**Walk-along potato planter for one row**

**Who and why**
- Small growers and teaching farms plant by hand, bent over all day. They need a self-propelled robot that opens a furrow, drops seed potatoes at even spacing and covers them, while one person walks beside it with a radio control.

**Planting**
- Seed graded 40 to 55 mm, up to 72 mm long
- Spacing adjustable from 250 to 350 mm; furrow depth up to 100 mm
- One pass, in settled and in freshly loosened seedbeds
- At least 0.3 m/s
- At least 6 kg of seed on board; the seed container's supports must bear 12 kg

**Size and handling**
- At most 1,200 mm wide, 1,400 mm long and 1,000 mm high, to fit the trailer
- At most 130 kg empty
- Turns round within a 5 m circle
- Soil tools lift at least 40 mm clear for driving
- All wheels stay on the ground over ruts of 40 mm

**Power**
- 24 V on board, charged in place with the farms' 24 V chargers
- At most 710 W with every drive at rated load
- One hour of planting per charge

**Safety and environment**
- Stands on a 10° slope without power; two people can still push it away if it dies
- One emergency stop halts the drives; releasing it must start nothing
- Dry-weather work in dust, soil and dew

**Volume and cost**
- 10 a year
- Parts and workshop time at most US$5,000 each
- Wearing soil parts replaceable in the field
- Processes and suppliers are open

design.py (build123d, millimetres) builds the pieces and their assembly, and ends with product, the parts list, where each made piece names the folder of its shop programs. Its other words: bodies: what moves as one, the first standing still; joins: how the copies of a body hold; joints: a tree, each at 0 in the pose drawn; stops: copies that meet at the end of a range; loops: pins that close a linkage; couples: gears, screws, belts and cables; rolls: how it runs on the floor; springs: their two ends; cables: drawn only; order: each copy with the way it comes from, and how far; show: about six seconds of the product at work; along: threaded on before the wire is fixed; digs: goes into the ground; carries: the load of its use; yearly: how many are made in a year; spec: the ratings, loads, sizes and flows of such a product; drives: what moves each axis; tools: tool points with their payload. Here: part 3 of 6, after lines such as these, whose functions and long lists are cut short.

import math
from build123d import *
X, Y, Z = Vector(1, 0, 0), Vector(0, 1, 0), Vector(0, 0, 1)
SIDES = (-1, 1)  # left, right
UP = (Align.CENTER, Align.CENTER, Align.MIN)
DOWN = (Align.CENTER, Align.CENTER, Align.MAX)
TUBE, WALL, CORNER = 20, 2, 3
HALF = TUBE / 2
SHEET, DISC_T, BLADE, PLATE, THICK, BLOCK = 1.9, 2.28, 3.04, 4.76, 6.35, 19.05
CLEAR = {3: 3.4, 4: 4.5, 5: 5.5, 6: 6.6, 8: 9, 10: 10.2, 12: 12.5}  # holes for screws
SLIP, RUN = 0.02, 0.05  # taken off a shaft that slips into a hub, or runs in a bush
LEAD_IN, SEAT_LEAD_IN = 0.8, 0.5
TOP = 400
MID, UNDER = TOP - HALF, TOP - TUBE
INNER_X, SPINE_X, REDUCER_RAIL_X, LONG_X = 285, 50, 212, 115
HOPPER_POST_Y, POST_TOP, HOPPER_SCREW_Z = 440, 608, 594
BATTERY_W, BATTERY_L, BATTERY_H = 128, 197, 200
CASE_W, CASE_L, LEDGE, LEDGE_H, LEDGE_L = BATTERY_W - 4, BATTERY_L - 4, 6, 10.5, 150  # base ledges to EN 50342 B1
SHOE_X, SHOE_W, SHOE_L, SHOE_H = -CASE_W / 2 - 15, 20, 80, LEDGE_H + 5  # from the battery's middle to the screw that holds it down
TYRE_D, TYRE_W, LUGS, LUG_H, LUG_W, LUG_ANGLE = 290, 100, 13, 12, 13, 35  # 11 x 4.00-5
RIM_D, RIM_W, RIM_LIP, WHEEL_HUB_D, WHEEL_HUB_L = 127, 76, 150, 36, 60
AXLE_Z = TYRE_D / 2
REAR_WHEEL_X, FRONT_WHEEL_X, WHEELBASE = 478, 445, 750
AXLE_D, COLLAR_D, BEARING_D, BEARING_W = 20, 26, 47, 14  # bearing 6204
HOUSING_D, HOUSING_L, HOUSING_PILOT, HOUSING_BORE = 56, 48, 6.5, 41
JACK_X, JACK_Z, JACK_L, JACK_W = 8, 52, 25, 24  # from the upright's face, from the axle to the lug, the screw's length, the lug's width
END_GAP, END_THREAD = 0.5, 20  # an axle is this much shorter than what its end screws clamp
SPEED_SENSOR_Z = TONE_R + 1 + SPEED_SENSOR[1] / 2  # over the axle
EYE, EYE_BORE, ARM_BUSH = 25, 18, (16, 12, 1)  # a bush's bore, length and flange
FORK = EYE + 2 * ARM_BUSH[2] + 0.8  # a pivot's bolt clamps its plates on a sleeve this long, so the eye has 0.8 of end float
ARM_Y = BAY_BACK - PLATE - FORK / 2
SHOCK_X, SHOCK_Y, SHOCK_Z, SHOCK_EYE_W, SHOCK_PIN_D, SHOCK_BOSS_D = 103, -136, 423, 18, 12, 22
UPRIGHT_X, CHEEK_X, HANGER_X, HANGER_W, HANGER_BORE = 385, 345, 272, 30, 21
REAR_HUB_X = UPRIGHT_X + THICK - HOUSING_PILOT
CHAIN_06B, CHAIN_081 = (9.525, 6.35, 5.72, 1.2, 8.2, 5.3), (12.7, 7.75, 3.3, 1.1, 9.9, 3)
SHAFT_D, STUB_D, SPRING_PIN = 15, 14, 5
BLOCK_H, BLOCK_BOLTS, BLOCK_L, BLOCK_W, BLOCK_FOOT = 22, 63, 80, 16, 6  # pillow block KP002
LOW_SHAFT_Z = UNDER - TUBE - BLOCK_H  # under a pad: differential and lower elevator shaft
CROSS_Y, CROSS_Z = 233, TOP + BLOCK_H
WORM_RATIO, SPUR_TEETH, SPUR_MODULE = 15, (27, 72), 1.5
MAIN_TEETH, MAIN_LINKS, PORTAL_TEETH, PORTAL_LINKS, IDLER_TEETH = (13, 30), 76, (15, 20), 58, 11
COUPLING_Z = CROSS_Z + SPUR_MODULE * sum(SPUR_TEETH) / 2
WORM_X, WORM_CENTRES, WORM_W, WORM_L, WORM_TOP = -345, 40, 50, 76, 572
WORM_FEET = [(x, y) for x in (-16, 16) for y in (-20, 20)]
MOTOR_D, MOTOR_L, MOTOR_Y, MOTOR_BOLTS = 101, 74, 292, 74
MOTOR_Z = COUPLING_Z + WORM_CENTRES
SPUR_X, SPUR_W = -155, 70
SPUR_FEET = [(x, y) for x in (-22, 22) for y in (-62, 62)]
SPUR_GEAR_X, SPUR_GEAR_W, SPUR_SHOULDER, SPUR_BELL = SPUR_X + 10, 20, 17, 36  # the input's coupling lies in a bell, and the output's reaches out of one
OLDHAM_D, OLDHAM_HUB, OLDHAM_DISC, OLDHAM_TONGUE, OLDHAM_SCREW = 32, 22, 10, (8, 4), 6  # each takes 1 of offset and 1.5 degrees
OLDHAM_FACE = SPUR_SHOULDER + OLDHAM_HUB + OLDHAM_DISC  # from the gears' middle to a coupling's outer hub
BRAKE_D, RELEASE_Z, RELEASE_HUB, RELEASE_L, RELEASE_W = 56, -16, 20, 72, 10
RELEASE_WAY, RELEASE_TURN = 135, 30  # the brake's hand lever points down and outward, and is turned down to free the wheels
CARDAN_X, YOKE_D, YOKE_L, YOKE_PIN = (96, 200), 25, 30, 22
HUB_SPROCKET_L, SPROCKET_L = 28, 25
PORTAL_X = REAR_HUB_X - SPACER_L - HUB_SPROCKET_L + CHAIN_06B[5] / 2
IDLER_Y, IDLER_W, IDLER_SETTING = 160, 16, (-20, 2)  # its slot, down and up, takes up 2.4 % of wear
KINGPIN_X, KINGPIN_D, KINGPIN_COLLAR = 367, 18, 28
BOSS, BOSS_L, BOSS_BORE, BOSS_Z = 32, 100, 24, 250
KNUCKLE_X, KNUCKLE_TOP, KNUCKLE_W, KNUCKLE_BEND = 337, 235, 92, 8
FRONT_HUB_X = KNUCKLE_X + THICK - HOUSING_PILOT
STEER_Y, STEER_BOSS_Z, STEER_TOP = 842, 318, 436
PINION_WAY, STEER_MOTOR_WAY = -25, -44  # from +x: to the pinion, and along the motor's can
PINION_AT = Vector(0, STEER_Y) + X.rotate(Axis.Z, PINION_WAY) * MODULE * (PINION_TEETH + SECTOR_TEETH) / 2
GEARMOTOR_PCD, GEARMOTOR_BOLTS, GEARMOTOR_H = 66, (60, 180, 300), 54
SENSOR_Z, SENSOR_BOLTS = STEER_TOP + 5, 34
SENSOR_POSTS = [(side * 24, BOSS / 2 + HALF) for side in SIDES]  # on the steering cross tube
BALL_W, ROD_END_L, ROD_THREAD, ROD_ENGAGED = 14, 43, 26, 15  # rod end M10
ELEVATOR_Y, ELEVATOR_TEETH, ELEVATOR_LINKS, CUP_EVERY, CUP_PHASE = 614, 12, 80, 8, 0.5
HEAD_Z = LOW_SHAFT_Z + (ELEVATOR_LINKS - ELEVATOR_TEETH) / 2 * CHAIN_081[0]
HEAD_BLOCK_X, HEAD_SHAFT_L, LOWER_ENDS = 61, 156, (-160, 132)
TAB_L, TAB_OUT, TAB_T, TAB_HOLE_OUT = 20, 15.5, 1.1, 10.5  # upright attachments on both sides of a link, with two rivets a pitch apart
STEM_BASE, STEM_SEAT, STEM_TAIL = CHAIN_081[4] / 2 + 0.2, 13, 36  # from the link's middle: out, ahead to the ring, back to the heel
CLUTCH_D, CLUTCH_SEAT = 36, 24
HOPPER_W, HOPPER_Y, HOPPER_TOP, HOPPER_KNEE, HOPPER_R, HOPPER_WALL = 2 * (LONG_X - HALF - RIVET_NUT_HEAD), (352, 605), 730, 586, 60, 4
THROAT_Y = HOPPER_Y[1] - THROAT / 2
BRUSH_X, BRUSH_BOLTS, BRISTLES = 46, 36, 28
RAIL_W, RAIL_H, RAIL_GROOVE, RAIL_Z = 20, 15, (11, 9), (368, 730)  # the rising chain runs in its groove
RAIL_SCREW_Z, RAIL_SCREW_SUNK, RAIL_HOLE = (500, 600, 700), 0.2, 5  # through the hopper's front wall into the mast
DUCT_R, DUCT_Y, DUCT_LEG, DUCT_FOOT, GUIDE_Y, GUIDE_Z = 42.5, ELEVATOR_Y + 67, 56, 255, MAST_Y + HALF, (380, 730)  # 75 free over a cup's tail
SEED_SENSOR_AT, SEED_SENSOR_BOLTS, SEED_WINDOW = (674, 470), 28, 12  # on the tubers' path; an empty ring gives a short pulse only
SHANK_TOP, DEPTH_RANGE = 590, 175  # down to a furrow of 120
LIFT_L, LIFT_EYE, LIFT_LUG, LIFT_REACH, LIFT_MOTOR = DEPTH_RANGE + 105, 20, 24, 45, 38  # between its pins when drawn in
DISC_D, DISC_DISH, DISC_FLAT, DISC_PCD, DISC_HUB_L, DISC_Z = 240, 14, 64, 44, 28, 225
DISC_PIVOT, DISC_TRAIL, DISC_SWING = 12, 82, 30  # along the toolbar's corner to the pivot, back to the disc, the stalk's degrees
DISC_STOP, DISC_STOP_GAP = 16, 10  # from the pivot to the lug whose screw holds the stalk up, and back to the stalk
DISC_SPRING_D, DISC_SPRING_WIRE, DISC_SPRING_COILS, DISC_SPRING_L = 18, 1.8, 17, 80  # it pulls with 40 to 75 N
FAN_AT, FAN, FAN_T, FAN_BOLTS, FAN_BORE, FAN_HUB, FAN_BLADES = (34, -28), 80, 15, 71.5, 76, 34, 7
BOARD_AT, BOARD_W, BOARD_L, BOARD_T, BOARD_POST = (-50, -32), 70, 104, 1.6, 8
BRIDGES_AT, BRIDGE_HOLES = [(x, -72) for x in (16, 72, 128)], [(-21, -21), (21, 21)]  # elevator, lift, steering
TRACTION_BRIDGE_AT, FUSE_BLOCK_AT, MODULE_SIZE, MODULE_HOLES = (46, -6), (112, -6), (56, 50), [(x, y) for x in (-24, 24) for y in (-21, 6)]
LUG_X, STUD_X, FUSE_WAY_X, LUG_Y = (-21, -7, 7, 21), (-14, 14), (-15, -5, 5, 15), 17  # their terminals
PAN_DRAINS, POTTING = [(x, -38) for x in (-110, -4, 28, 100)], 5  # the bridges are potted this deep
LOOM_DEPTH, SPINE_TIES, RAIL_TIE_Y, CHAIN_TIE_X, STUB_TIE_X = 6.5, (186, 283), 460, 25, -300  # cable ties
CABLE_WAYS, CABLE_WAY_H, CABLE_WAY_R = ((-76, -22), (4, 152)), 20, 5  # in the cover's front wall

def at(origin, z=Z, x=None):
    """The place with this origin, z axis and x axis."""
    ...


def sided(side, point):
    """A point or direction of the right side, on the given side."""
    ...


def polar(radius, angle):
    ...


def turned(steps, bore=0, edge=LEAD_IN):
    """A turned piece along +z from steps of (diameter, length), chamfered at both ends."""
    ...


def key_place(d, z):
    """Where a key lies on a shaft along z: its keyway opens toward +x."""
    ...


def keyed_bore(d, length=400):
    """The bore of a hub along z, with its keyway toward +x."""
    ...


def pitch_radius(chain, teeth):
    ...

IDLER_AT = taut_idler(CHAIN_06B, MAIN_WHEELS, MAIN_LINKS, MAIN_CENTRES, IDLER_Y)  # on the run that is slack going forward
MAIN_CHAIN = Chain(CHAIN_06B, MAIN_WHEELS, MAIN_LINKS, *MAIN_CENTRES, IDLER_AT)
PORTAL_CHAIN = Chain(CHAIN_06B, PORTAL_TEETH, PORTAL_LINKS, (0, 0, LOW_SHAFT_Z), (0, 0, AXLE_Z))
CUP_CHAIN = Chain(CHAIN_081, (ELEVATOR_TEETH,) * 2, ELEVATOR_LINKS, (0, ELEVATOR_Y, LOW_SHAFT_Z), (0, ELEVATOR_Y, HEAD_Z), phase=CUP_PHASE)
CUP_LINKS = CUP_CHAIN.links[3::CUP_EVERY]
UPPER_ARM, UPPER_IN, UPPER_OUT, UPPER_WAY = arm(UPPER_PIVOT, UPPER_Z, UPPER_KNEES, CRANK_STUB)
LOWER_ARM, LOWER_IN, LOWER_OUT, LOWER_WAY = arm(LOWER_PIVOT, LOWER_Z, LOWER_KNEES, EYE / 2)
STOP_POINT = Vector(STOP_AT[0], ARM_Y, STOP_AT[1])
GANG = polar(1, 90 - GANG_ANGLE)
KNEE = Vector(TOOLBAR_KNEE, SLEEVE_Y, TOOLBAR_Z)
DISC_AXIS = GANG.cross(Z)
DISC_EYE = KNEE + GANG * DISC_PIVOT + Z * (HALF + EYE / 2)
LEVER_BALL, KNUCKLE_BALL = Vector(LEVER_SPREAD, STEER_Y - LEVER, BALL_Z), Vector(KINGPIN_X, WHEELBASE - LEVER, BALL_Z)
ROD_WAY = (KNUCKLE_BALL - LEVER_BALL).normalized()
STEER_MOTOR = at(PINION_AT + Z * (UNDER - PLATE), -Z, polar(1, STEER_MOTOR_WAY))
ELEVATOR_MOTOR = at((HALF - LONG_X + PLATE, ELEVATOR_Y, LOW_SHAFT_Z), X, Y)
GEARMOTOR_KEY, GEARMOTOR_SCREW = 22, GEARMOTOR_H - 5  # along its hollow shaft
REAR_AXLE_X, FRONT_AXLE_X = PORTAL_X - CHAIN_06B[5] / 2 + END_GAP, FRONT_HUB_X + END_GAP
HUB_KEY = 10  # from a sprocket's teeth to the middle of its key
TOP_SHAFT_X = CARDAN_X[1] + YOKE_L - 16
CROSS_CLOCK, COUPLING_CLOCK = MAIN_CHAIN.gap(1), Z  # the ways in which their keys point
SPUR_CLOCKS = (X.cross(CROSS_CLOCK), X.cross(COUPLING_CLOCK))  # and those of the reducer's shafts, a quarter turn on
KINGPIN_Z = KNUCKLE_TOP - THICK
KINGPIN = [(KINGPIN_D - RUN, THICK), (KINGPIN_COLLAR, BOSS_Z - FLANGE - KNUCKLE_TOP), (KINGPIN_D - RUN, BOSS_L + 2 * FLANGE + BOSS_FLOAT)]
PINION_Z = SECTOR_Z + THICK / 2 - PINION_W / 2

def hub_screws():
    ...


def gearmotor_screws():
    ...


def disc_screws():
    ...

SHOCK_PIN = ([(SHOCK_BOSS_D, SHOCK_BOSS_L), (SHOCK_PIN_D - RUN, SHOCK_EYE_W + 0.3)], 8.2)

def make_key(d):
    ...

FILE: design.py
def make_cable_tie():
    """Round a rail that runs along x, and round the loom on its -z side."""
    strap, width = 1.3, 4.8
    with BuildPart() as tie:
        with BuildSketch(Plane.YZ) as loop:
            with Locations((0, -LOOM_DEPTH / 2)):
                Rectangle(TUBE, TUBE + LOOM_DEPTH)
            fillet(loop.vertices().group_by(Axis.Y)[0], 3)
            inside = loop.sketch_local
            offset(amount=strap)
            add(inside, mode=Mode.SUBTRACT)
        extrude(amount=width / 2, both=True)
        with Locations((0, HALF, 0)):
            Box(7.9, 5.6, 8, align=(Align.CENTER, Align.MIN, Align.CENTER))
    return tie.part


def make_rivet(d=3, grip=PLATE + 2 * TAB_T):
    with BuildPart() as rivet:
        Cylinder(d / 2, grip, align=DOWN)
        with Locations(Pos(0, 0, 0), Pos(0, 0, -grip) * Rot(180, 0, 0)):
            Cone(2.6, 1, 1.5, align=UP)
    return rivet.part


# ---------------------------------------------------------------- chains and sprockets

def make_chain(chain, tabs=()):
    """tabs: the outer links that have upright attachments, which the rivets close on a cup's stem."""
    pitch, roller, width, plate, height, _ = chain.size
    links = []
    for inside, pin, tab in ((width, roller, False), (width + 2 * plate + 0.1, roller / 2, False), (width + 2 * plate + 0.1, roller / 2, True)):
        with BuildPart() as link:
            with BuildSketch(*[Plane.XY.offset(s * (inside + plate) / 2) for s in SIDES]):
                SlotCenterToCenter(pitch, height)
            extrude(amount=plate / 2, both=True)
            with GridLocations(pitch, 0, 2, 1):
                Cylinder(pin / 2, inside + (2 * plate + 1.6) * (pin < roller))
                if pin == roller:
                    Hole(roller / 4 + 0.06)
            for s in SIDES * (tab and bool(tabs)):
                with Locations((0, 0, s * (inside + plate) / 2)):
                    Box(TAB_L, STEM_BASE + TAB_T, plate, align=(Align.CENTER, Align.MIN, Align.CENTER))
                with Locations((0, STEM_BASE, s * (PLATE + TAB_T) / 2)):
                    Box(TAB_L, TAB_OUT - STEM_BASE, TAB_T, align=(Align.CENTER, Align.MIN, Align.CENTER))
            if tab and tabs:
                with Locations((0, TAB_HOLE_OUT)), GridLocations(pitch, 0, 2, 1):
                    Hole(3.1 / 2)
        links.append(link.part.solid())
    return Part(Compound([links[2 if place in tabs else k % 2].moved(place) for k, place in enumerate(chain.links)]).wrapped)


def teeth_of(chain, teeth):
    """A sprocket's outline, with a gap toward +x."""
    p, seat, flank = pitch_radius(chain, teeth), 0.51 * chain[1], 0.12 * chain[1] * (teeth + 2)
    outside, turn = p + 0.18 * chain[0], math.radians(70 - 45 / teeth)
    end = Vector(p - seat * math.cos(turn), seat * math.sin(turn))
    centre = Vector(p, 0) + (end - Vector(p, 0)) * (1 + flank / seat)
    on, tip = (centre + (end - centre).rotate(Axis.Z, math.degrees(k * 0.27 * chain[0] / flank)) for k in (1, 2))
    below = lambda point: (point.X, -point.Y)
    with BuildSketch() as gap:
        with BuildLine():
            ThreePointArc(end, (p - seat, 0), below(end))
            ThreePointArc(end, on, tip)
            ThreePointArc(below(end), below(on), below(tip))
            Polyline(tip, (outside + 3, 0), below(tip))
        make_face()
    with BuildSketch() as wheel:
        Circle(outside)
        with PolarLocations(0, teeth):
            add(gap.sketch, mode=Mode.SUBTRACT)
    return wheel.sketch


def make_sprocket(chain, teeth, bore, hub, length, screw=True):
    with BuildPart() as sprocket:
        extrude(teeth_of(chain, teeth), amount=chain[5] / 2, both=True)
        Cylinder(hub / 2, length - chain[5] / 2, align=UP)
        add(keyed_bore(bore), mode=Mode.SUBTRACT)
        if screw:
            with Locations(at((0, 0, HUB_KEY + 4), -X)):
                Cylinder(5 / 2, hub, align=UP, mode=Mode.SUBTRACT)  # M5, opposite the key
    return sprocket.part


def make_slip_clutch():
    """From the middle of its sprocket: the setting nut, disc springs and a lining, the seat, the other lining and flange, the hub."""
    tooth = CHAIN_081[5]
    with BuildPart() as clutch:
        with Locations((0, 0, -13.5 - tooth / 2)):
            add(turned([(30, 6), (CLUTCH_D, 7.5), (CLUTCH_SEAT, tooth), (CLUTCH_D, 5.5), (28, SPROCKET_L - tooth - 5.5)], edge=0.5))
        add(keyed_bore(SHAFT_D), mode=Mode.SUBTRACT)
        with Locations(at((0, 0, HUB_KEY + 4), -X)):
            Cylinder(5 / 2, CLUTCH_D, align=UP, mode=Mode.SUBTRACT)  # M5
    return clutch.part


def make_clutch_sprocket():
    with BuildPart() as sprocket:
        extrude(teeth_of(CHAIN_081, ELEVATOR_TEETH), amount=CHAIN_081[5] / 2, both=True)
        Hole((CLUTCH_SEAT + RUN) / 2)
    return sprocket.part


def make_idler_sprocket():
    with BuildPart() as idler:
        extrude(teeth_of(CHAIN_06B, IDLER_TEETH), amount=CHAIN_06B[5] / 2, both=True)
        Cylinder(11, 9)
        Hole(14.1 / 2)
        Cylinder(8.1, 4.2, mode=Mode.SUBTRACT)
    return idler.part


def make_idler_ring():
    with BuildPart() as ring:
        Cylinder(7, IDLER_W)
        Cylinder(8.05, 4.1)
        Hole(8.1 / 2)
    return ring.part


# ---------------------------------------------------------------- bought units

RING_SCREW = 11  # from a pillow block's middle to its set screw


def make_pillow_block():
    """The shaft's axis is z, and the foot lies toward -x."""
    with BuildPart() as block:
        with BuildSketch():
            Circle(21)
            with Locations((-BLOCK_H, 0)):
                Rectangle(BLOCK_FOOT, BLOCK_L, align=(Align.MIN, Align.CENTER))
                Rectangle(BLOCK_H, 42, align=(Align.MIN, Align.CENTER))
        extrude(amount=BLOCK_W / 2, both=True)
        Hole(24.1 / 2)
        Cylinder(14.05, 6.1, mode=Mode.SUBTRACT)
        with Locations(*[at((0, s * BLOCK_BOLTS / 2, 0), X) for s in SIDES]):
            Hole(7 / 2)
    return block.part


def make_pillow_ring():
    with BuildPart() as ring:
        with Locations((0, 0, -BLOCK_W / 2)):
            Cylinder(12, BLOCK_W / 2 + RING_SCREW + 3.5, align=UP)
        Cylinder(14, 6)
        Hole(SHAFT_D / 2)
        with Locations(at((0, 0, RING_SCREW), X)):
            Cylinder(4 / 2, 15, align=UP, mode=Mode.SUBTRACT)  # M4
    return ring.part


def tyre_section(crown, half):
    with BuildSketch(Plane.XZ) as section:
        with BuildLine():
            Polyline((RIM_LIP / 2, RIM_W / 2), (RIM_D / 2, RIM_W / 2), (RIM_D / 2, -RIM_W / 2), (RIM_LIP / 2, -RIM_W / 2))
            Line((crown, -12), (crown, 12))
            for s in SIDES:
                ThreePointArc((RIM_LIP / 2, s * RIM_W / 2), (crown - 32, s * half), (crown - 12, s * (half - 4)))
                TangentArc((crown, s * 12), (crown - 12, s * (half - 4)), tangent=(0, s))
        make_face()
    return section.sketch


def make_tyre():
    slope = math.tan(math.radians(LUG_ANGLE))
    lug = [((z - TYRE_W / 4) * slope + y, z) for y, z in ((-LUG_W / 2, -6), (LUG_W / 2, -6), (LUG_W / 2 + 2, TYRE_W / 2 + 2), (-LUG_W / 2 - 2, TYRE_W / 2 + 2))]
    with BuildPart() as tyre:
        for k in range(2 * LUGS):
            way, side = polar(1, 180 * k / LUGS), SIDES[k % 2]
            with BuildSketch(Plane(way * (TYRE_D / 2 - 42), x_dir=Z.cross(way), z_dir=way)):
                Polygon(*[(y, side * z) for y, z in lug[::side]], align=None)
        extrude(amount=45)
        revolve(tyre_section(TYRE_D / 2, TYRE_W / 2 - 1), axis=Axis.Z, mode=Mode.INTERSECT)
        revolve(tyre_section(TYRE_D / 2 - LUG_H, TYRE_W / 2 - 6), axis=Axis.Z)
    return tyre.part


def make_rim():
    r, w, web = RIM_D / 2, RIM_W / 2, 2.5
    half = [(WHEEL_HUB_D / 2, WHEEL_HUB_L / 2), (WHEEL_HUB_D / 2, web), (r - 12, web), (r - 2, 14), (r - 2, w + 2), (RIM_LIP / 2 - 2, w + 2), (RIM_LIP / 2, w + 5), (RIM_LIP / 2 + 1, w + 4), (RIM_LIP / 2 - 1, w), (r, w)]
    with BuildPart() as rim:
        with BuildSketch(Plane.XZ):
            Polygon((0, -WHEEL_HUB_L / 2), *[(x, -z) for x, z in half], *half[::-1], (0, WHEEL_HUB_L / 2), align=None)
        revolve(axis=Axis.Z)
        with BuildSketch():
            with PolarLocations(40, 4, 45):
                RegularPolygon(6.5, 6, major_radius=False)  # bolts that hold the rim's halves together
        extrude(amount=web + 5.5, both=True)
        add(keyed_bore(AXLE_D), mode=Mode.SUBTRACT)
    return rim.part


def make_battery():
    """Drawn for the right side: caps outward, posts inward."""
    with BuildPart() as battery:
        with BuildSketch():
            RectangleRounded(CASE_W, CASE_L, 4)
        extrude(amount=BATTERY_H - 20)
        Box(CASE_W + 2 * LEDGE, LEDGE_L, LEDGE_H, align=UP)
        with BuildSketch(Plane.XY.offset(BATTERY_H - 20)):
            RectangleRounded(BATTERY_W, BATTERY_L, 5)
        extrude(amount=20)
        chamfer(battery.faces().sort_by(Axis.Z)[-1].edges(), 1.5)
        with BuildSketch(Plane.XY.offset(BATTERY_H)):
            with Locations((-18, 0)):
                RectangleRounded(72, 118, 10)  # the folded handle lies in this groove
                RectangleRounded(64, 108, 7, mode=Mode.SUBTRACT)
            with Locations((22, 0)):
                Rectangle(20, 108, mode=Mode.SUBTRACT)
            with Locations((-14, 0)):
                Rectangle(1.5, 108)
            with Locations((30, 0)), GridLocations(0, 30, 1, 6):
                Circle(11)
                Circle(9.5, mode=Mode.SUBTRACT)
                Rectangle(11, 2)
                Rectangle(2, 11)
            with Locations(*[(x + 24, y) for x, y in POSTS]):
                Rectangle(1.5, 30)  # seams of the fields round the posts
                with Locations((16, 0)):
                    Rectangle(32, 1.5)
        extrude(amount=-3, mode=Mode.SUBTRACT)
        with BuildSketch(Plane.XY.offset(BATTERY_H - 20)):
            with GridLocations(BATTERY_W, 20, 2, 9):
                Rectangle(3, 8)  # ribs of the lid's skirt
            with GridLocations(20, BATTERY_L, 5, 2):
                Rectangle(8, 3)
        extrude(amount=13, mode=Mode.SUBTRACT)
        with Locations(*[(*post, BATTERY_H) for post in POSTS]):
            Cylinder(11, 2, align=UP)
            Cylinder(7, 19, align=UP)
    return battery.part


POSTS, CLAMP_REACH = [(-40, -77), (-40, 77)], 21


def make_battery_clamp(lug=(14, 12, 11)):
    with BuildPart() as clamp:
        Cylinder(10.5, 11, align=UP)
        with Locations((CLAMP_REACH - lug[0] / 2, 0, 0)):
            Box(*lug, align=UP)
        Hole(7)
        with Locations(at((16, 0, 5.5), Y)):
            Cylinder(3.5, lug[1] + 8)
    return clamp.part


def make_fused_clamp():
    """On a plus post: a cube fuse lies between clamp and lead, under a boot"""
    return make_battery_clamp((14, 20, 18))


def make_battery_shoe():
    """From its screw's axis, on the tray's floor: the heel stands toward -x, and the toe bears on the battery's ledge."""
    heel, toe = -SHOE_W / 2, -SHOE_X - CASE_W / 2 - 0.2
    with BuildPart() as shoe:
        with BuildSketch(Plane.XZ):
            Polygon((heel, 0), (heel + 4, 0), (heel + 4, LEDGE_H), (toe, LEDGE_H), (toe, SHOE_H), (heel, SHOE_H), align=None)
        extrude(amount=SHOE_L / 2, both=True)
        Hole(CLEAR[6] / 2)
    return shoe.part


def make_motor_can():
    """The traction motor's axis is z; its face is on z = 0 and it lies toward +z."""
    with BuildPart() as can:
        with Locations((0, 0, 14)):
            Cylinder(MOTOR_D / 2, MOTOR_L - 26, align=UP)
        Hole(38)
    return can.part


def make_motor_bells():
    with BuildPart() as bells:
        Cylinder(MOTOR_D / 2 + 3, 14, align=UP)
        with Locations((0, 0, MOTOR_L - 12)):
            Cylinder(MOTOR_D / 2 + 2, 12, align=UP)
        chamfer(bells.edges().filter_by(GeomType.CIRCLE), 2)
        with BuildSketch(Plane.XY.offset(14)):
            Circle(38)
            Circle(36, mode=Mode.SUBTRACT)
        extrude(amount=MOTOR_L - 26)  # magnets
        Cylinder(5.05, 2 * MOTOR_L - 6, mode=Mode.SUBTRACT)
        with GridLocations(MOTOR_BOLTS, 0, 2, 1):
            Cylinder(3, 12, align=UP, mode=Mode.SUBTRACT)  # M6
        with PolarLocations(MOTOR_D / 2 - 7, 4, 45):
            Cylinder(4, 2.5, align=DOWN)  # heads of its tie bolts
        with BuildSketch():
            Circle(33)
            Circle(31.5, mode=Mode.SUBTRACT)
        extrude(amount=1, mode=Mode.SUBTRACT)  # edge of the bearing's boss
    return bells.part


def make_motor_rotor():
    with BuildPart() as rotor:
        with Locations((0, 0, -20)):
            Cylinder(5, MOTOR_L + 16, align=UP)
        with Locations((0, 0, 14.2)):
            Cylinder(35, MOTOR_L - 26.4, align=UP)
        with Locations((9, 0, -20)):
            Box(10, 10, 17, align=UP, mode=Mode.SUBTRACT)  # flat
    return rotor.part


WORM_R, WORM_FLANGE_T = 9, 6
WORM_FOOT, SPUR_FOOT = TOP + PLATE + SHEET - COUPLING_Z, UNDER + SHEET - CROSS_Z
WORM_FACE = MOTOR_Y - CROSS_Y


def make_worm_housing():
    """From its output's axis, x; the worm lies above, along y."""
    top = WORM_TOP - COUPLING_Z
    with BuildPart() as housing:
        with BuildSketch(Plane.XY.offset(WORM_FOOT + 40)):
            RectangleRounded(WORM_W, WORM_L, 4)
        extrude(amount=top - WORM_FOOT - 40)
        with BuildSketch(Plane.XY.offset(WORM_FOOT)):
            RectangleRounded(WORM_W, 58, 4)
        extrude(amount=40)
        with BuildSketch(Plane.XY.offset(top)):
            RectangleRounded(WORM_W - 5, WORM_L - 5, 2)
        extrude(amount=-14, mode=Mode.SUBTRACT)  # its cover lies deep in the open top
        with Locations(at((0, -WORM_L / 2 - 3, WORM_CENTRES), Y)):
            Cylinder(7, 4, align=UP)  # cap over the worm's bearing
        with BuildSketch(Plane.YZ.offset(WORM_W / 2)):
            with Locations((0, WORM_CENTRES)):
                Circle(11)
        extrude(amount=2)  # boss of the grease plug
        with BuildSketch(Plane.YZ.offset(WORM_W / 2)):
            with Locations((0, WORM_CENTRES)):
                RegularPolygon(6, 6, major_radius=False)
        extrude(amount=6)
        with Locations(at((0, WORM_FACE, WORM_CENTRES), Y)):
            Cylinder(WORM_R + 0.1, WORM_FACE + 31.9, align=DOWN, mode=Mode.SUBTRACT)
        with Locations(at((0, 0, 0), X)):
            Cylinder(20, WORM_W + 6)
            with PolarLocations(25, 4, 45):
                Cylinder(3, WORM_W + 4)  # heads of its covers' screws
            Cylinder(WORM_CENTRES - WORM_R + 2, 22, mode=Mode.SUBTRACT)
            Hole(25.1 / 2)
        with Locations(*[(x, y, WORM_FOOT) for x, y in WORM_FEET]):
            Cylinder(3, 14, align=UP, mode=Mode.SUBTRACT)  # M6
    return housing.part


def make_brake():
    """In the motor's coordinates: between the worm housing and the motor, whose flange it carries.
    Its springs hold the worm whenever the coil is dead, unless its hand lever is turned: 1 N m, or 850 N at the tyres."""
    with BuildPart() as brake:
        Cylinder(BRAKE_D / 2, WORM_FACE - WORM_L / 2, align=DOWN)
        with BuildSketch():
            SlotCenterToCenter(MOTOR_BOLTS, 20)
            with GridLocations(MOTOR_BOLTS, 0, 2, 1):
                Circle(CLEAR[6] / 2, mode=Mode.SUBTRACT)
        extrude(amount=-WORM_FLANGE_T)
        Hole(6)
        with Locations((0, 0, -3.9)):
            Cylinder(WORM_R + 0.1, WORM_FACE, align=DOWN, mode=Mode.SUBTRACT)
        with BuildSketch(Plane.XY.offset(RELEASE_Z - 0.05)):
            Circle(RELEASE_HUB + 0.05)
            with PolarLocations(0, 3, RELEASE_WAY - RELEASE_TURN, RELEASE_TURN, endpoint=True):
                Rectangle(BRAKE_D, RELEASE_W, align=(Align.MIN, Align.CENTER))  # the lever's window
        extrude(amount=BLADE + 0.1, mode=Mode.SUBTRACT)
    return brake.part


def make_brake_lever():
    """In the motor's coordinates. Turned to the other end of its window, it lifts the armature on ball ramps and latches, and the
    robot can be pushed: the worm has two starts, and runs backward."""
    with BuildPart() as lever:
        with BuildSketch(Plane.XY.offset(RELEASE_Z)):
            Circle(RELEASE_HUB)
            with Locations(polar(RELEASE_L / 2, RELEASE_WAY)):
                SlotOverall(RELEASE_L, RELEASE_W, rotation=RELEASE_WAY)
        extrude(amount=BLADE)
        Hole(WORM_R + 1)
    return lever.part


def make_worm():
    """In the motor's coordinates."""
    with BuildPart() as worm:
        with Locations((0, 0, -4)):
            Cylinder(WORM_R, WORM_FACE + 27.8, align=DOWN)
        with BuildSketch(Plane.XY.offset(-4)):
            Circle(5.02)
            with Locations((9.02, 0)):
                Rectangle(10, 10, mode=Mode.SUBTRACT)
        extrude(amount=-17, mode=Mode.SUBTRACT)
    return worm.part


def make_hollow_gear(radius, width, length, screw):
    """A reducer's gear on its hollow shaft, along z; screw: where an M5 set screw sits in the shaft's end."""
    with BuildPart() as gear:
        Cylinder(radius, width)
        Cylinder(12.5, length)
        Cylinder(12.5, screw + 5, align=UP)
        with Locations(at((0, 0, screw), -X)):
            Cylinder(5 / 2, 15, align=UP, mode=Mode.SUBTRACT)
        add(keyed_bore(SHAFT_D), mode=Mode.SUBTRACT)
    return gear.part


SPUR_R = [SPUR_MODULE * n / 2 for n in SPUR_TEETH]
WORM_SCREW = WORM_W / 2 + 7


def make_spur_gear(radius):
    """On its shaft, whose keyed end points along +z."""
    with BuildPart() as gear:
        Cylinder(radius, SPUR_GEAR_W)
        Cylinder(10, 2 * SPUR_SHOULDER)
        Cylinder((SHAFT_D - SLIP) / 2, SPUR_SHOULDER + OLDHAM_HUB - END_GAP, align=UP)
        with Locations(key_place(SHAFT_D, SPUR_SHOULDER + OLDHAM_HUB / 2)):
            add(make_key(SHAFT_D))
    return gear.part


def make_oldham_hub():
    """Its shaft comes from +z; its tongue lies along y, under z = 0."""
    width, height = OLDHAM_TONGUE
    with BuildPart() as hub:
        Box(width, OLDHAM_D, height - 0.2, align=DOWN)
        Cylinder(OLDHAM_D / 2, 2 * height, mode=Mode.INTERSECT)
        Cylinder(OLDHAM_D / 2, OLDHAM_HUB, align=UP)
        chamfer(hub.faces().sort_by(Axis.Z)[-1].edges(), LEAD_IN)
        add(keyed_bore(SHAFT_D), mode=Mode.SUBTRACT)
        with Locations(at((0, 0, OLDHAM_HUB - OLDHAM_SCREW), -X)):
            Cylinder(5 / 2, OLDHAM_D, align=UP, mode=Mode.SUBTRACT)  # M5, opposite the key
    return hub.part


def make_oldham_disc():
    """It lies under z = 0, and slides on the tongues of both hubs."""
    width, height = OLDHAM_TONGUE
    with BuildPart() as disc:
        Cylinder(OLDHAM_D / 2, OLDHAM_DISC, align=DOWN)
        Box(width + 0.04, OLDHAM_D, 2 * height, mode=Mode.SUBTRACT)
        with Locations((0, 0, -OLDHAM_DISC)):
            Box(OLDHAM_D, width + 0.04, 2 * height, mode=Mode.SUBTRACT)
    return disc.part

def make_spur_housing():
    """From its output's axis, x; the input lies above."""
    rise, foot, sizes = COUPLING_Z - CROSS_Z, SPUR_FOOT, (SPUR_R[1] + 7, SPUR_R[0] + 9)
    lean = math.degrees(math.asin((sizes[0] - sizes[1]) / rise))
    with BuildSketch(Plane.YZ) as pear:
        Circle(sizes[0])
        with Locations((0, rise)):
            Circle(sizes[1])
        low, high = polar(sizes[0], lean), polar(sizes[1], lean) + Y * rise
        Polygon(low, high, sided(-1, high), sided(-1, low), align=None)
    with BuildPart() as housing:
        extrude(pear.sketch, amount=SPUR_W / 2, both=True)
        fillet(housing.faces().filter_by(Axis.X).edges(), 5)
        with Locations((0, 0, foot)):
            Box(SPUR_W - 10, 2 * SPUR_FEET[-1][1] + 14, 16, align=UP)
        with Locations(*[at((0, y, z), X) for y, z in ((-58, 30), (58, 30), (-31, rise + 12), (31, rise + 12))]):
            Cylinder(6, SPUR_W + 4)  # bosses of the bolts that close it
            Cylinder(4, SPUR_W + 10)  # their heads and nuts
        with BuildSketch(Plane.YZ.offset(-SPUR_W / 2)):
            Circle(16)
            with PolarLocations(0, 5, -30, 240, endpoint=True):
                Rectangle(sizes[0] - 6, 4, align=(Align.MIN, Align.CENTER))
        extrude(amount=-4)  # ribs round the output's bearing
        with BuildSketch(Plane.YZ.offset(12 - SPUR_W / 2)):
            with Locations((0, rise)):
                Circle(sizes[1] + 5)
            Rectangle(2 * sizes[1] + 24, rise, align=(Align.CENTER, Align.MIN))
        extrude(amount=5)  # the halves' joint
        with Locations(at((-SPUR_W / 2, 0, rise), X)):
            Cylinder(21, 8, align=DOWN)
        with Locations(at((SPUR_W / 2, 0, 0), X)):
            Cylinder(22, 4, align=UP)
        for z, r, way, clock in zip((0, rise), SPUR_R[::-1], (X, -X), SPUR_CLOCKS):
            with Locations(at((SPUR_GEAR_X - SPUR_X, 0, z), way, clock)):
                Cylinder(r + 2, SPUR_GEAR_W + 0.2, mode=Mode.SUBTRACT)
                Cylinder(20.1 / 2, 2 * SPUR_SHOULDER + 0.2, mode=Mode.SUBTRACT)
                with Locations((0, 0, SPUR_SHOULDER - 1)):
                    Cylinder(SPUR_BELL / 2, SPUR_W, align=UP, mode=Mode.SUBTRACT)
                with Locations(at((0, 0, SPUR_SHOULDER + OLDHAM_SCREW), -X)):
                    Cylinder(6 / 2, sizes[0] + 10, align=UP, mode=Mode.SUBTRACT)  # way in to the coupling's set screw
        with Locations(*[(x, y, foot) for x, y in SPUR_FEET]):
            Cylinder(3, 14, align=UP, mode=Mode.SUBTRACT)  # M6
    return housing.part


def make_differential():
    """With its ring sprocket and both output shafts, along z."""
    end = CARDAN_X[0] - YOKE_L
    with BuildPart() as differential:
        Cylinder(33, 62)
        chamfer(differential.edges().filter_by(GeomType.CIRCLE), 9)
        extrude(teeth_of(CHAIN_06B, MAIN_TEETH[1]), amount=CHAIN_06B[5] / 2, both=True)
        Cylinder(11, 2 * SPINE_X - BLOCK_W - 1)
        Cylinder((SHAFT_D - SLIP) / 2, 2 * end)
        Cylinder((STUB_D - SLIP) / 2, 2 * end + 32)
        with Locations(*[at((0, 0, s * (CARDAN_X[0] - YOKE_PIN)), X) for s in SIDES]):
            Hole(SPRING_PIN / 2)
    return differential.part


def fork(length):
    """Half of a universal joint: the cross lies at the origin, the ears toward x and -x, and the hub toward -z."""
    with BuildPart() as half:
        with Locations((0, 0, -10.5)):
            Cylinder(YOKE_D / 2, length - 10.5, align=DOWN)
        with BuildSketch(Plane.YZ.offset(8), Plane.YZ.offset(-12)):
            Circle(5.5)
            Rectangle(11, 14, align=(Align.CENTER, Align.MAX))
            Circle(3.03, mode=Mode.SUBTRACT)
        extrude(amount=4)
    return half.part


def make_cardan_yoke():
    with BuildPart() as yoke:
        add(fork(YOKE_L))
        with Locations((0, 0, -YOKE_L)):
            Cylinder(STUB_D / 2, 17, align=UP, mode=Mode.SUBTRACT)
        with Locations(at((0, 0, -YOKE_PIN), X)):
            Hole(SPRING_PIN / 2)
    return yoke.part


def make_cardan_cross():
    with BuildPart() as cross:
        Box(15.9, 8, 8)
        Box(8, 15.9, 8)
        with Locations(at((0, 0, 0), X), at((0, 0, 0), Y)):
            Cylinder(3, 24)
    return cross.part


def make_cardan_sleeve():
    with BuildPart() as sleeve:
        add(fork(24))
        with Locations((0, 0, -24)):
            Cylinder(10, 44, align=DOWN)
        with Locations((0, 0, -14)):
            Box(10.1, 10.1, 60, align=DOWN, mode=Mode.SUBTRACT)
    return sleeve.part


def make_cardan_bar():
    with BuildPart() as bar:
        add(fork(20))
        with Locations((0, 0, -20)):
            Box(10, 10, 54, align=DOWN)
    return bar.part


# As drawn the spring gives 850 N, which holds the robot with 7 kg of seed; at the buffers, 29 higher at the wheels, it holds 20 kg more on the rear axle
SPRING_ENDS, SPRING_D, SPRING_WIRE, SPRING_COILS = (-62, 52), 56, 7.5, 6


def shock_eye(z):
    with BuildPart() as eye:
        with Locations(at((0, 0, z), Y)):
            Cylinder(12, SHOCK_EYE_W)
            Hole(SHOCK_PIN_D / 2)
    return eye.part


def make_shock_body():
    """The shock's axis is z, from its middle; the eyes' axes are along y."""
    with BuildPart() as body:
        with Locations((0, 0, -4)):
            add(turned([(30, SPRING_ENDS[1] + 4), (SPRING_D + 4, 7), (36, 14), (30, 12), (16, SHOCK_X - SPRING_ENDS[1] - 41)], edge=0.5))
        add(shock_eye(SHOCK_X))
        with Locations((0, 0, SPRING_ENDS[1])), PolarLocations(SPRING_D / 2 + 2, 8):
            Box(6, 6, 7, align=UP, mode=Mode.SUBTRACT)  # notches of the preload ring
        Cylinder(5.05, 130, mode=Mode.SUBTRACT)
    return body.part


def make_shock_rod():
    with BuildPart() as rod:
        with Locations((0, 0, 8 - SHOCK_X)):
            add(turned([(16, SHOCK_X + SPRING_ENDS[0] - 22), (28, 10), (SPRING_D + 2, 4), (10, 95)], edge=0.5))
        add(shock_eye(-SHOCK_X))
    return rod.part


def make_shock_spring():
    length = SPRING_ENDS[1] - SPRING_ENDS[0] - SPRING_WIRE
    with BuildPart() as spring:
        with BuildLine() as coil:
            path = Helix(length / SPRING_COILS, length, (SPRING_D - SPRING_WIRE) / 2, center=(0, 0, SPRING_ENDS[0] + SPRING_WIRE / 2))
        with BuildSketch(Plane(path @ 0, z_dir=path % 0)):
            Circle(SPRING_WIRE / 2)
        sweep(path=coil.line, is_frenet=True)
    return spring.part


def make_disc_spring():
    """As stretched, along z from the inside of one loop to the inside of the other; both loops lie in the xz plane."""
    wire, mean = DISC_SPRING_WIRE / 2, (DISC_SPRING_D - DISC_SPRING_WIRE) / 2
    start = 2 * mean - wire
    length = DISC_SPRING_L - 2 * start
    with BuildPart() as spring:
        with BuildLine() as coil:
            path = Helix(length / DISC_SPRING_COILS, length, mean, center=(0, 0, start))
        with BuildSketch(Plane(path @ 0, z_dir=path % 0)):
            Circle(wire)
        sweep(path=coil.line, is_frenet=True)
        for z, way in zip((start, start + length), SIDES):
            with Locations(at((0, 0, z + way * mean), Y)):
                Torus(mean, wire)
            with Locations((-wire, 0, z)):
                Box(mean + 3 * wire, 2.2 * wire, 2.2 * wire, align=(Align.MIN, Align.CENTER, Align.CENTER))  # the bend from coil to loop
    return spring.part


CAN_AT, CAN_D, CAN_SPAN = (-34, 28), 54, (56, 162)


def make_gearmotor_case():
    """Its mounting face is on z = 0, its hollow output is the z axis, and the can points along +x."""
    with BuildPart() as case:
        with Locations((0, 0, 4)):
            Cylinder(38, 40, align=UP)
        fillet(case.edges().filter_by(GeomType.CIRCLE), 4)
        with Locations(*gearmotor_screws()):
            Cylinder(6.5, 16, align=UP)
        with Locations(at((-30, *CAN_AT), X)):
            add(turned([(26, CAN_SPAN[0] + 20), (CAN_D, 10)], edge=2))
        with Locations(at((CAN_SPAN[0], *CAN_AT), X)):
            add(turned([(CAN_D - 2, CAN_SPAN[1] - CAN_SPAN[0] - 8), (20, 8)], edge=1))
        Hole(25.1 / 2)
        with Locations((0, 0, CAN_AT[1])):
            Cylinder(29, 12.4, mode=Mode.SUBTRACT)
        with Locations(*gearmotor_screws()):
            Cylinder(3, 13, align=UP, mode=Mode.SUBTRACT)  # M6
    return case.part


def make_gearmotor_output():
    with BuildPart() as output:
        with Locations((0, 0, 4)):
            Cylinder(12.5, GEARMOTOR_H - 4, align=UP)
        with Locations((0, 0, CAN_AT[1])):
            Cylinder(28, 12)  # worm wheel
        add(keyed_bore(SHAFT_D), mode=Mode.SUBTRACT)
        with Locations(at((0, 0, GEARMOTOR_SCREW), -X)):
            Cylinder(5 / 2, 15, align=UP, mode=Mode.SUBTRACT)  # M5
    return output.part


def make_rod_end():
    """The ball's bore is z, and the shank points along +x."""
    with BuildPart() as body:
        Cylinder(13, 10.5)
        with Locations(at((ROD_END_L, 0, 0), X)):
            Cylinder(7.5, ROD_END_L - 11, align=DOWN)
        with BuildSketch(Plane.YZ.offset(ROD_END_L)):
            RegularPolygon(8.5, 6, major_radius=False)
        extrude(amount=-6.5)
        with Locations(at((ROD_END_L, 0, 0), X)):
            Cylinder(5, 20, align=DOWN, mode=Mode.SUBTRACT)  # M10
        Sphere(9.55, mode=Mode.SUBTRACT)
    return body.part


def make_rod_end_ball():
    with BuildPart() as ball:
        Sphere(9.52)
        Box(20, 20, BALL_W, mode=Mode.INTERSECT)
        Hole(10.04 / 2)
    return ball.part


def make_disc_spindle():
    """The fixed part of a sealed disc hub; z = 0 is its shoulder."""
    with BuildPart() as spindle:
        with Locations((0, 0, -24)):
            add(turned([(12, 24), (24, 3), (15, 5), (20, 10), (15, 5)], edge=0.6))
    return spindle.part


def make_disc_hub():
    with BuildPart() as hub:
        with Locations((0, 0, 3.1)):
            add(turned([(32, DISC_HUB_L - 13.1), (56, 10)]))
            Cylinder(7.55, 21, align=UP, mode=Mode.SUBTRACT)
        with Locations((0, 0, 7.95)):
            Cylinder(10.05, 10.1, align=UP, mode=Mode.SUBTRACT)
        with Locations(*disc_screws()):
            Hole(6 / 2)  # M6
    return hub.part


LIFT_BOX, LIFT_PISTON = (14, 44), 10  # from the rear pin to both faces of the gearbox; the nut on its screw


def make_lift_housing():
    """The rear pin lies along y through the origin, the tube along +z, and the motor toward -x."""
    end = LIFT_L - 17
    with BuildPart() as housing:
        with BuildSketch(Plane.XY.offset(LIFT_BOX[0])):
            with Locations((-LIFT_MOTOR / 2, 0)):
                SlotCenterToCenter(LIFT_MOTOR, 44)
        extrude(amount=LIFT_BOX[1] - LIFT_BOX[0])
        fillet(housing.faces().filter_by(Axis.Z).edges(), 2.5)
        Box(LIFT_EYE, LIFT_EYE, LIFT_BOX[0], align=UP)
        with Locations(at((0, 0, 0), Y)):
            Cylinder(LIFT_EYE / 2, LIFT_EYE)
            Hole(6.2 / 2)
        with Locations((-LIFT_MOTOR, 0, LIFT_BOX[1])):
            Cylinder(17, 58, align=UP)
        with Locations((-LIFT_MOTOR, 0, LIFT_BOX[0])):
            Cylinder(8, 4, align=DOWN)
        with BuildSketch(Plane.XY.offset(LIFT_BOX[0] - 4)):
            with Locations((-LIFT_MOTOR, 0)):
                RegularPolygon(6 / 2, 6, major_radius=False)  # a hexagon key in it winds the plough up without power
        extrude(amount=8, mode=Mode.SUBTRACT)
        with Locations((0, 0, LIFT_BOX[1])):
            Cylinder(16.5, end - LIFT_BOX[1], align=UP)
            Cylinder(14.1, DEPTH_RANGE + LIFT_PISTON, align=UP, mode=Mode.SUBTRACT)
        with Locations((0, 0, end)):
            Cylinder(18, 14, align=DOWN)  # cap with the wiper
            Cylinder(LIFT_EYE / 2 + 0.1, end - LIFT_BOX[1], align=DOWN, mode=Mode.SUBTRACT)
    return housing.part


def make_lift_rod():
    with BuildPart() as rod:
        with Locations((0, 0, LIFT_BOX[1])):
            add(turned([(28, LIFT_PISTON), (LIFT_EYE, LIFT_L + LIFT_EYE / 2 - LIFT_BOX[1] - LIFT_PISTON)]))
        with Locations(at((0, 0, LIFT_L), Y)):
            Hole(6.2 / 2)
    return rod.part


def make_throat_brush():
    """Hangs under z = 0; the bristles point along -x."""
    with BuildPart() as brush:
        Box(14, 66, 5, align=DOWN)
        with Locations((-7, 0, -1)):
            Box(BRISTLES, 54, 3, align=(Align.MAX, Align.CENTER, Align.MAX))
        with GridLocations(0, BRUSH_BOLTS, 1, 2):
            Hole(CLEAR[4] / 2)
    return brush.part


def make_fan_frame():
    with BuildPart() as frame:
        with BuildSketch():
            RectangleRounded(FAN, FAN, 4)
            Circle(FAN_BORE / 2, mode=Mode.SUBTRACT)
            with GridLocations(FAN_BOLTS, FAN_BOLTS, 2, 2):
                Circle(4.3 / 2, mode=Mode.SUBTRACT)
        extrude(amount=FAN_T)
        with BuildSketch():
            Circle(FAN_HUB / 2)
            Rectangle(FAN - 1, 4)
            Rectangle(4, FAN - 1)
        extrude(amount=2.5)
        Cylinder(3, 9, align=UP)
    return frame.part


def make_fan_rotor():
    low, tall = 2.6, FAN_T - 3
    with BuildPart() as rotor:
        for way in (polar(1, 360 * k / FAN_BLADES) for k in range(FAN_BLADES)):
            for r, chord, sweep_back in ((FAN_HUB / 2 - 2, 5, 0), (FAN_BORE / 2, 11, 6)):
                with BuildSketch(Plane(way * r, x_dir=Z.cross(way), z_dir=way)):
                    Polygon((sweep_back - chord, low + 1), (sweep_back - chord + 2, low + 1), (sweep_back + chord, low + tall - 1), (sweep_back + chord - 2, low + tall - 1), align=None)
            loft()
        Cylinder(FAN_BORE / 2 - 1, 3 * FAN_T, mode=Mode.INTERSECT)
        with Locations((0, 0, low)):
            Cylinder(FAN_HUB / 2, tall, align=UP)
        Cylinder(3.05, 9.1, align=UP, mode=Mode.SUBTRACT)
    return rotor.part


def make_bridge_module():
    with BuildPart() as module:
        Box(50, 50, BOARD_T + POTTING, align=UP)
        with GridLocations(6, 0, 6, 1):
            Box(2, 32, 22, align=UP)  # heat sink
        with Locations((-5, 21, 0)):
            Box(38, 8, 13, align=UP)  # power terminals
        with Locations((4, -21, 0)):
            Box(20, 5, 10, align=UP)  # keyed signal plug
        with Locations(*grid(BRIDGE_HOLES, BOARD_T)):
            Hole(3.2 / 2)
            Cylinder(6.5 / 2, POTTING, align=UP, mode=Mode.SUBTRACT)
    return module.part


def make_traction_bridge():
    """Its four M4 screw terminals take cable lugs: two for the motor, then plus and minus."""
    with BuildPart() as module:
        Box(*MODULE_SIZE, BOARD_T + POTTING, align=UP)
        with Locations((0, -3)), GridLocations(6, 0, 7, 1):
            Box(2, 24, 22, align=UP)  # heat sink
        with Locations(*[(x, LUG_Y) for x in LUG_X]):
            Box(10, 10, 7, align=UP)
            Cylinder(3.5, 10, align=UP)
        with Locations((0, -21, 0)):
            Box(13, 5, 10, align=UP)  # keyed signal plug
        with Locations(*grid(MODULE_HOLES, BOARD_T)):
            Hole(3.2 / 2)
            Cylinder(6.5 / 2, POTTING, align=UP, mode=Mode.SUBTRACT)
    return module.part


def make_fuse_block():
    """An M5 stud each for plus and minus; behind them the fuses, and for each way a plus screw and one on the minus bar."""
    with BuildPart() as block:
        Box(*MODULE_SIZE, BOARD_T, align=UP)
        Box(40, MODULE_SIZE[1], 5, align=UP)
        with Locations(*[(x, LUG_Y) for x in STUD_X]):
            Cylinder(6, 7, align=UP)
            Cylinder(2.5, 18, align=UP)
        with Locations((0, 2)):
            Box(40, 14, 18, align=UP)  # sealed lid over the fuses
        with Locations(*[(x, 2) for x in FUSE_WAY_X]):
            with Locations((0, -12), (0, -22)):
                Cylinder(3, 8, align=UP)
        with Locations(*MODULE_HOLES):
            Hole(3.2 / 2)
    return block.part


def make_eared_box(size, bolts, ear, d):
    """A boxed unit that stands on z = 0, with an ear for a screw at each end."""
    with BuildPart() as unit:
        with BuildSketch():
            RectangleRounded(size[0], size[1], 3)
        extrude(amount=size[2])
        chamfer(unit.faces().sort_by(Axis.Z)[-1].edges(), 1.5)
        with BuildSketch():
            SlotCenterToCenter(bolts, 3 * d)
        extrude(amount=ear)
        with GridLocations(bolts, 0, 2, 1):
            Hole(CLEAR[d] / 2)
    return unit.part


def make_radio():
    with BuildPart() as radio:
        Box(40, 22, 12, align=UP)
    return radio.part


def make_grommet(start, end):
    """A length of rubber U channel round a cable way, from the foot of the cover's front wall."""
    back, lip, leg, gap = 1.5, 4, 1.2, SHEET - 0.1
    with BuildPart() as grommet:
        for outside, inside, width, mode in ((lip, -back, gap + 2 * leg, Mode.ADD), (lip + 1, 0, gap, Mode.SUBTRACT)):
            with BuildSketch(Plane.XZ):
                with Locations(((start + end) / 2, 0)):
                    for grow, keep in ((outside, Mode.ADD), (inside, Mode.SUBTRACT)):
                        RectangleRounded(end - start + 2 * grow, 2 * (CABLE_WAY_H + grow), CABLE_WAY_R + grow, mode=keep)
            extrude(amount=width / 2, both=True, mode=mode)
        split(bisect_by=Plane.XY)
    return grommet.part


def make_fuse_holder():
    with BuildPart() as holder:
        with Locations(at((0, 0, 12), Y)):
            Cylinder(11, 46)
        with Locations((0, 7, 0)):
            Box(12, 58, 3, align=UP)
        with Locations((0, 30)):
            Hole(CLEAR[4] / 2)
    return holder.part


def make_stop_button():
    with BuildPart() as button:
        with Locations((0, 0, -40)):
            add(turned([(21, 26), (22, 14), (29.5, 11), (18, 9), (40, 19)], edge=4))
    return button.part


def make_start_button():
    with BuildPart() as button:
        with Locations((0, 0, -30)):
            add(turned([(15, 18), (16, 12), (20, 4), (14, 4)], edge=1))
    return button.part


def make_potentiometer():
    with BuildPart() as body:
        add(make_eared_box((22, 22, 18), SENSOR_BOLTS, 3, 4))
        Cylinder(3.05, 10, align=UP, mode=Mode.SUBTRACT)
        with Locations((0, 0, 3.95)):
            Cylinder(6.05, 2.1, align=UP, mode=Mode.SUBTRACT)
    return body.part


def make_potentiometer_shaft():
    with BuildPart() as spindle:
        with Locations((0, 0, STEER_TOP - 10 - SENSOR_Z - PLATE)):
            add(turned([(6, SENSOR_Z + PLATE - STEER_TOP + 14), (12, 2), (6, 3)], edge=0.4))
    return spindle.part


# ---------------------------------------------------------------- places

OVER = Rot(180, 0, 0)


def both(member):
    return [member.place(side) for side in SIDES]


def pair(origin, z=Z, x=X):
    """The left and the right place of a piece that is symmetric about its own xz plane."""
    return [at(sided(side, origin), sided(side, z), sided(side, x)) for side in SIDES]


def flipped(origin, z, x):
    """Likewise for a flat piece, which lies upside down on the left."""
    return [at(sided(side, origin), sided(side, z) * side, sided(side, x)) for side in SIDES]


def round_about(origin):
    """Likewise for a piece that is turned round on the left."""
    return [at(sided(side, origin), Z, X * side) for side in SIDES]


def on(places, *inner):
    """Each of the inner places or points, on each of the places."""
    return [place * (p if isinstance(p, Location) else Pos(p)) for place in places for p in inner]


def grid(points, z):
    return [Pos(*tuple(point)[:2], z) for point in points]


def faces(width):
    """The two faces of a piece that lies about its xy plane, each looking outward."""
    return Pos(0, 0, width / 2), OVER * Pos(0, 0, width / 2)


def radial(radius, z, way=-X):
    return at(way * radius + Z * z, way)


CRANKS, UPPER_EYES = flipped(UPPER_IN, -Y, X), flipped(UPPER_OUT, -Y, UPPER_WAY)
LOWER_EYES = [place for eyes in zip(flipped(LOWER_IN, -Y, LOWER_WAY), flipped(LOWER_OUT, -Y, LOWER_WAY)) for place in eyes]
DISC_EYES = pair(DISC_EYE, DISC_AXIS, GANG)
ARM_BUSHES = on([place for eyes in zip(CRANKS, UPPER_EYES) for place in eyes] + LOWER_EYES + DISC_EYES, *faces(EYE))
PIVOT_GRIP = FORK + 2 * PLATE
PIVOT_BOLTS = on([place for point in (UPPER_IN, LOWER_IN, STOP_POINT) for place in pair(point, -Y)] + [at(sided(side, point), Y) for side in SIDES for point in (UPPER_OUT, LOWER_OUT)], Z * PIVOT_GRIP / 2)
PIVOT_SLEEVES = on(PIVOT_BOLTS[:4] + PIVOT_BOLTS[6:], -Z * (PLATE + FORK)) + on(DISC_EYES, -Z * FORK / 2)
SHOCK, SHOCK_PINS = at((0, SHOCK_Y, SHOCK_Z), X, Z), pair((SHOCK_X, ARM_Y + BLOCK / 2, SHOCK_Z), Y)
SHOCK_PIN_L = sum(step[1] for step in SHOCK_PIN[0])

AXLE_CLOCK = PORTAL_CHAIN.gap(1)
HUBS = pair((REAR_HUB_X, 0, AXLE_Z), X, Z) + pair((FRONT_HUB_X, WHEELBASE, AXLE_Z), X, Z)
REAR_AXLES, FRONT_AXLES = pair((REAR_AXLE_X, 0, AXLE_Z), X, AXLE_CLOCK), pair((FRONT_AXLE_X, WHEELBASE, AXLE_Z), X, Z)
WHEELS = pair((REAR_WHEEL_X, 0, AXLE_Z), X, AXLE_CLOCK) + pair((FRONT_WHEEL_X, WHEELBASE, AXLE_Z), X, Z)
BEARINGS = on(HUBS, (0, 0, 0), (0, 0, HOUSING_L - BEARING_W))
JACKS = pair((UPRIGHT_X + THICK + JACK_X, 0, AXLE_Z + JACK_Z))
DISC_STOPS = pair(KNEE + GANG * (DISC_PIVOT + DISC_STOP) + DISC_AXIS * (HALF + JACK_X), GANG, DISC_AXIS)
BOSSES = pair((KINGPIN_X, WHEELBASE, BOSS_Z)) + [Pos(0, STEER_Y, STEER_BOSS_Z)]
KINGPINS, PIVOT = pair((KINGPIN_X, WHEELBASE, KINGPIN_Z)), Pos(0, STEER_Y, KINGPIN_Z)
SHAFT_ENDS = on(REAR_AXLES + FRONT_AXLES, OVER * Pos(0, 0, END_GAP)) + on(WHEELS, Z * WHEEL_HUB_L / 2) + on(KINGPINS, Z * sum(step[1] for step in KINGPIN))
TONE_WHEEL, SPEED_SENSOR_PLACE = SHAFT_ENDS[2] * Pos(0, 0, 2), at((-KNUCKLE_X, WHEELBASE, AXLE_Z + SPEED_SENSOR_Z), X, Y)
END_SCREWS = on(SHAFT_ENDS[:2], Z * 2) + on([TONE_WHEEL], Z * SHEET) + on(SHAFT_ENDS[3:], Z * 2)

DIFFERENTIAL, TOP_SHAFTS = at((0, 0, LOW_SHAFT_Z), X, Z), pair((TOP_SHAFT_X, 0, LOW_SHAFT_Z), X, Z)
YOKES = pair((CARDAN_X[0], 0, LOW_SHAFT_Z), X, Z) + pair((CARDAN_X[1], 0, LOW_SHAFT_Z), -X, Z)
CROSS_SHAFT, COUPLING_SHAFT = at((0, CROSS_Y, CROSS_Z), X, CROSS_CLOCK), at((0, CROSS_Y, COUPLING_Z), X, COUPLING_CLOCK)
LOWER_SHAFT, HEAD_SHAFT = (at(centre, X, CUP_CHAIN.gap(k)) for k, centre in enumerate(CUP_CHAIN.centres))
TOP_SPROCKETS = pair((PORTAL_X, 0, LOW_SHAFT_Z), X, Z)
MOTOR, WORM_HOUSING, SPUR_HOUSING = at((WORM_X, MOTOR_Y, MOTOR_Z), Y, X), Pos(WORM_X, CROSS_Y, COUPLING_Z), Pos(SPUR_X, CROSS_Y, CROSS_Z)
SPUR_WHEEL, SPUR_PINION = (at((SPUR_GEAR_X, CROSS_Y, z), way, clock) for z, way, clock in zip((CROSS_Z, COUPLING_Z), (X, -X), SPUR_CLOCKS))
OUTER_HUBS = [CROSS_SHAFT * Pos(0, 0, SPUR_GEAR_X + OLDHAM_FACE), COUPLING_SHAFT * Pos(0, 0, SPUR_GEAR_X - OLDHAM_FACE) * OVER]
INNER_HUBS, WORM_WHEEL = on([SPUR_WHEEL, SPUR_PINION], Pos(0, 0, SPUR_SHOULDER + OLDHAM_HUB) * OVER), COUPLING_SHAFT * Pos(0, 0, WORM_X)
REDUCER_SCREWS = on(on([WORM_HOUSING], *grid(WORM_FEET, WORM_FOOT)) + on([SPUR_HOUSING], *grid(SPUR_FEET, SPUR_FOOT)), OVER * Pos(0, 0, SHEET + PLATE))
REDUCER_SHIMS = [housing * Pos(0, y, foot - SHEET) for housing, feet, foot in ((WORM_HOUSING, WORM_FEET, WORM_FOOT), (SPUR_HOUSING, SPUR_FEET, SPUR_FOOT)) for _, y in feet[:2]]
IDLER = at(IDLER_AT, X, MAIN_CHAIN.gap(2))
BLOCKS = pair((SPINE_X, CROSS_Y, CROSS_Z), X, Z) + pair((SPINE_X, 0, LOW_SHAFT_Z), X, -Z) + pair((HEAD_BLOCK_X, ELEVATOR_Y, HEAD_Z), X, Z) + [at((LONG_X, ELEVATOR_Y, LOW_SHAFT_Z), X, -Z)]
BLOCK_SCREWS = [at((BLOCK_FOOT - BLOCK_H, side * BLOCK_BOLTS / 2, 0), X) for side in SIDES]
TAKE_UPS = on(BLOCKS[4:6], *BLOCK_SCREWS)

PINION_SHAFT = at(PINION_AT + Z * PINION_Z, Z, polar(-1, PINION_WAY))
GEARMOTORS = [STEER_MOTOR, ELEVATOR_MOTOR]
OUTPUTS = [at(STEER_MOTOR.position, -Z, polar(-1, PINION_WAY)), LOWER_SHAFT * Pos(0, 0, ELEVATOR_MOTOR.position.X)]
GEAR_SCREWS = on(OUTER_HUBS, Z * (OLDHAM_HUB - OLDHAM_SCREW)) + on([WORM_WHEEL], Z * WORM_SCREW) + on(OUTPUTS, Z * GEARMOTOR_SCREW) + on(INNER_HUBS, Z * (OLDHAM_HUB - OLDHAM_SCREW))
STEER_MOTOR_SCREWS, ELEVATOR_MOTOR_SCREWS = (on([motor], *[place * OVER for place in grid(gearmotor_screws(), -PLATE)]) for motor in GEARMOTORS)
ROD_ENDS = [at(sided(side, ball), Z, sided(side, ROD_WAY * way)) for side in SIDES for ball, way in ((LEVER_BALL, 1), (KNUCKLE_BALL, -1))]
POTENTIOMETER, SEED_SENSOR = Pos(0, STEER_Y, SENSOR_Z + PLATE), at((DUCT_R + SHEET, *SEED_SENSOR_AT), X, Z)
SENSOR_NUTS = on([Pos(0, STEER_Y, 0)], *grid(SENSOR_POSTS, TOP))
CUPS = [CUP_CHAIN.place * link for link in CUP_LINKS]
RAIL_SCREWS = [at((0, HOPPER_Y[1] - HOPPER_WALL - RAIL_H + RAIL_GROOVE[1] + RAIL_SCREW_SUNK, z), -Y) for z in RAIL_SCREW_Z]
BRUSHES, HOPPER_SCREWS = pair((BRUSH_X, THROAT_Y, TOP)), pair((HOPPER_W / 2, HOPPER_POST_Y, HOPPER_SCREW_Z), -X, Z)
HUB_SCREWS = on(HUBS, *[place * OVER for place in grid(hub_screws(), HOUSING_PILOT - THICK)])
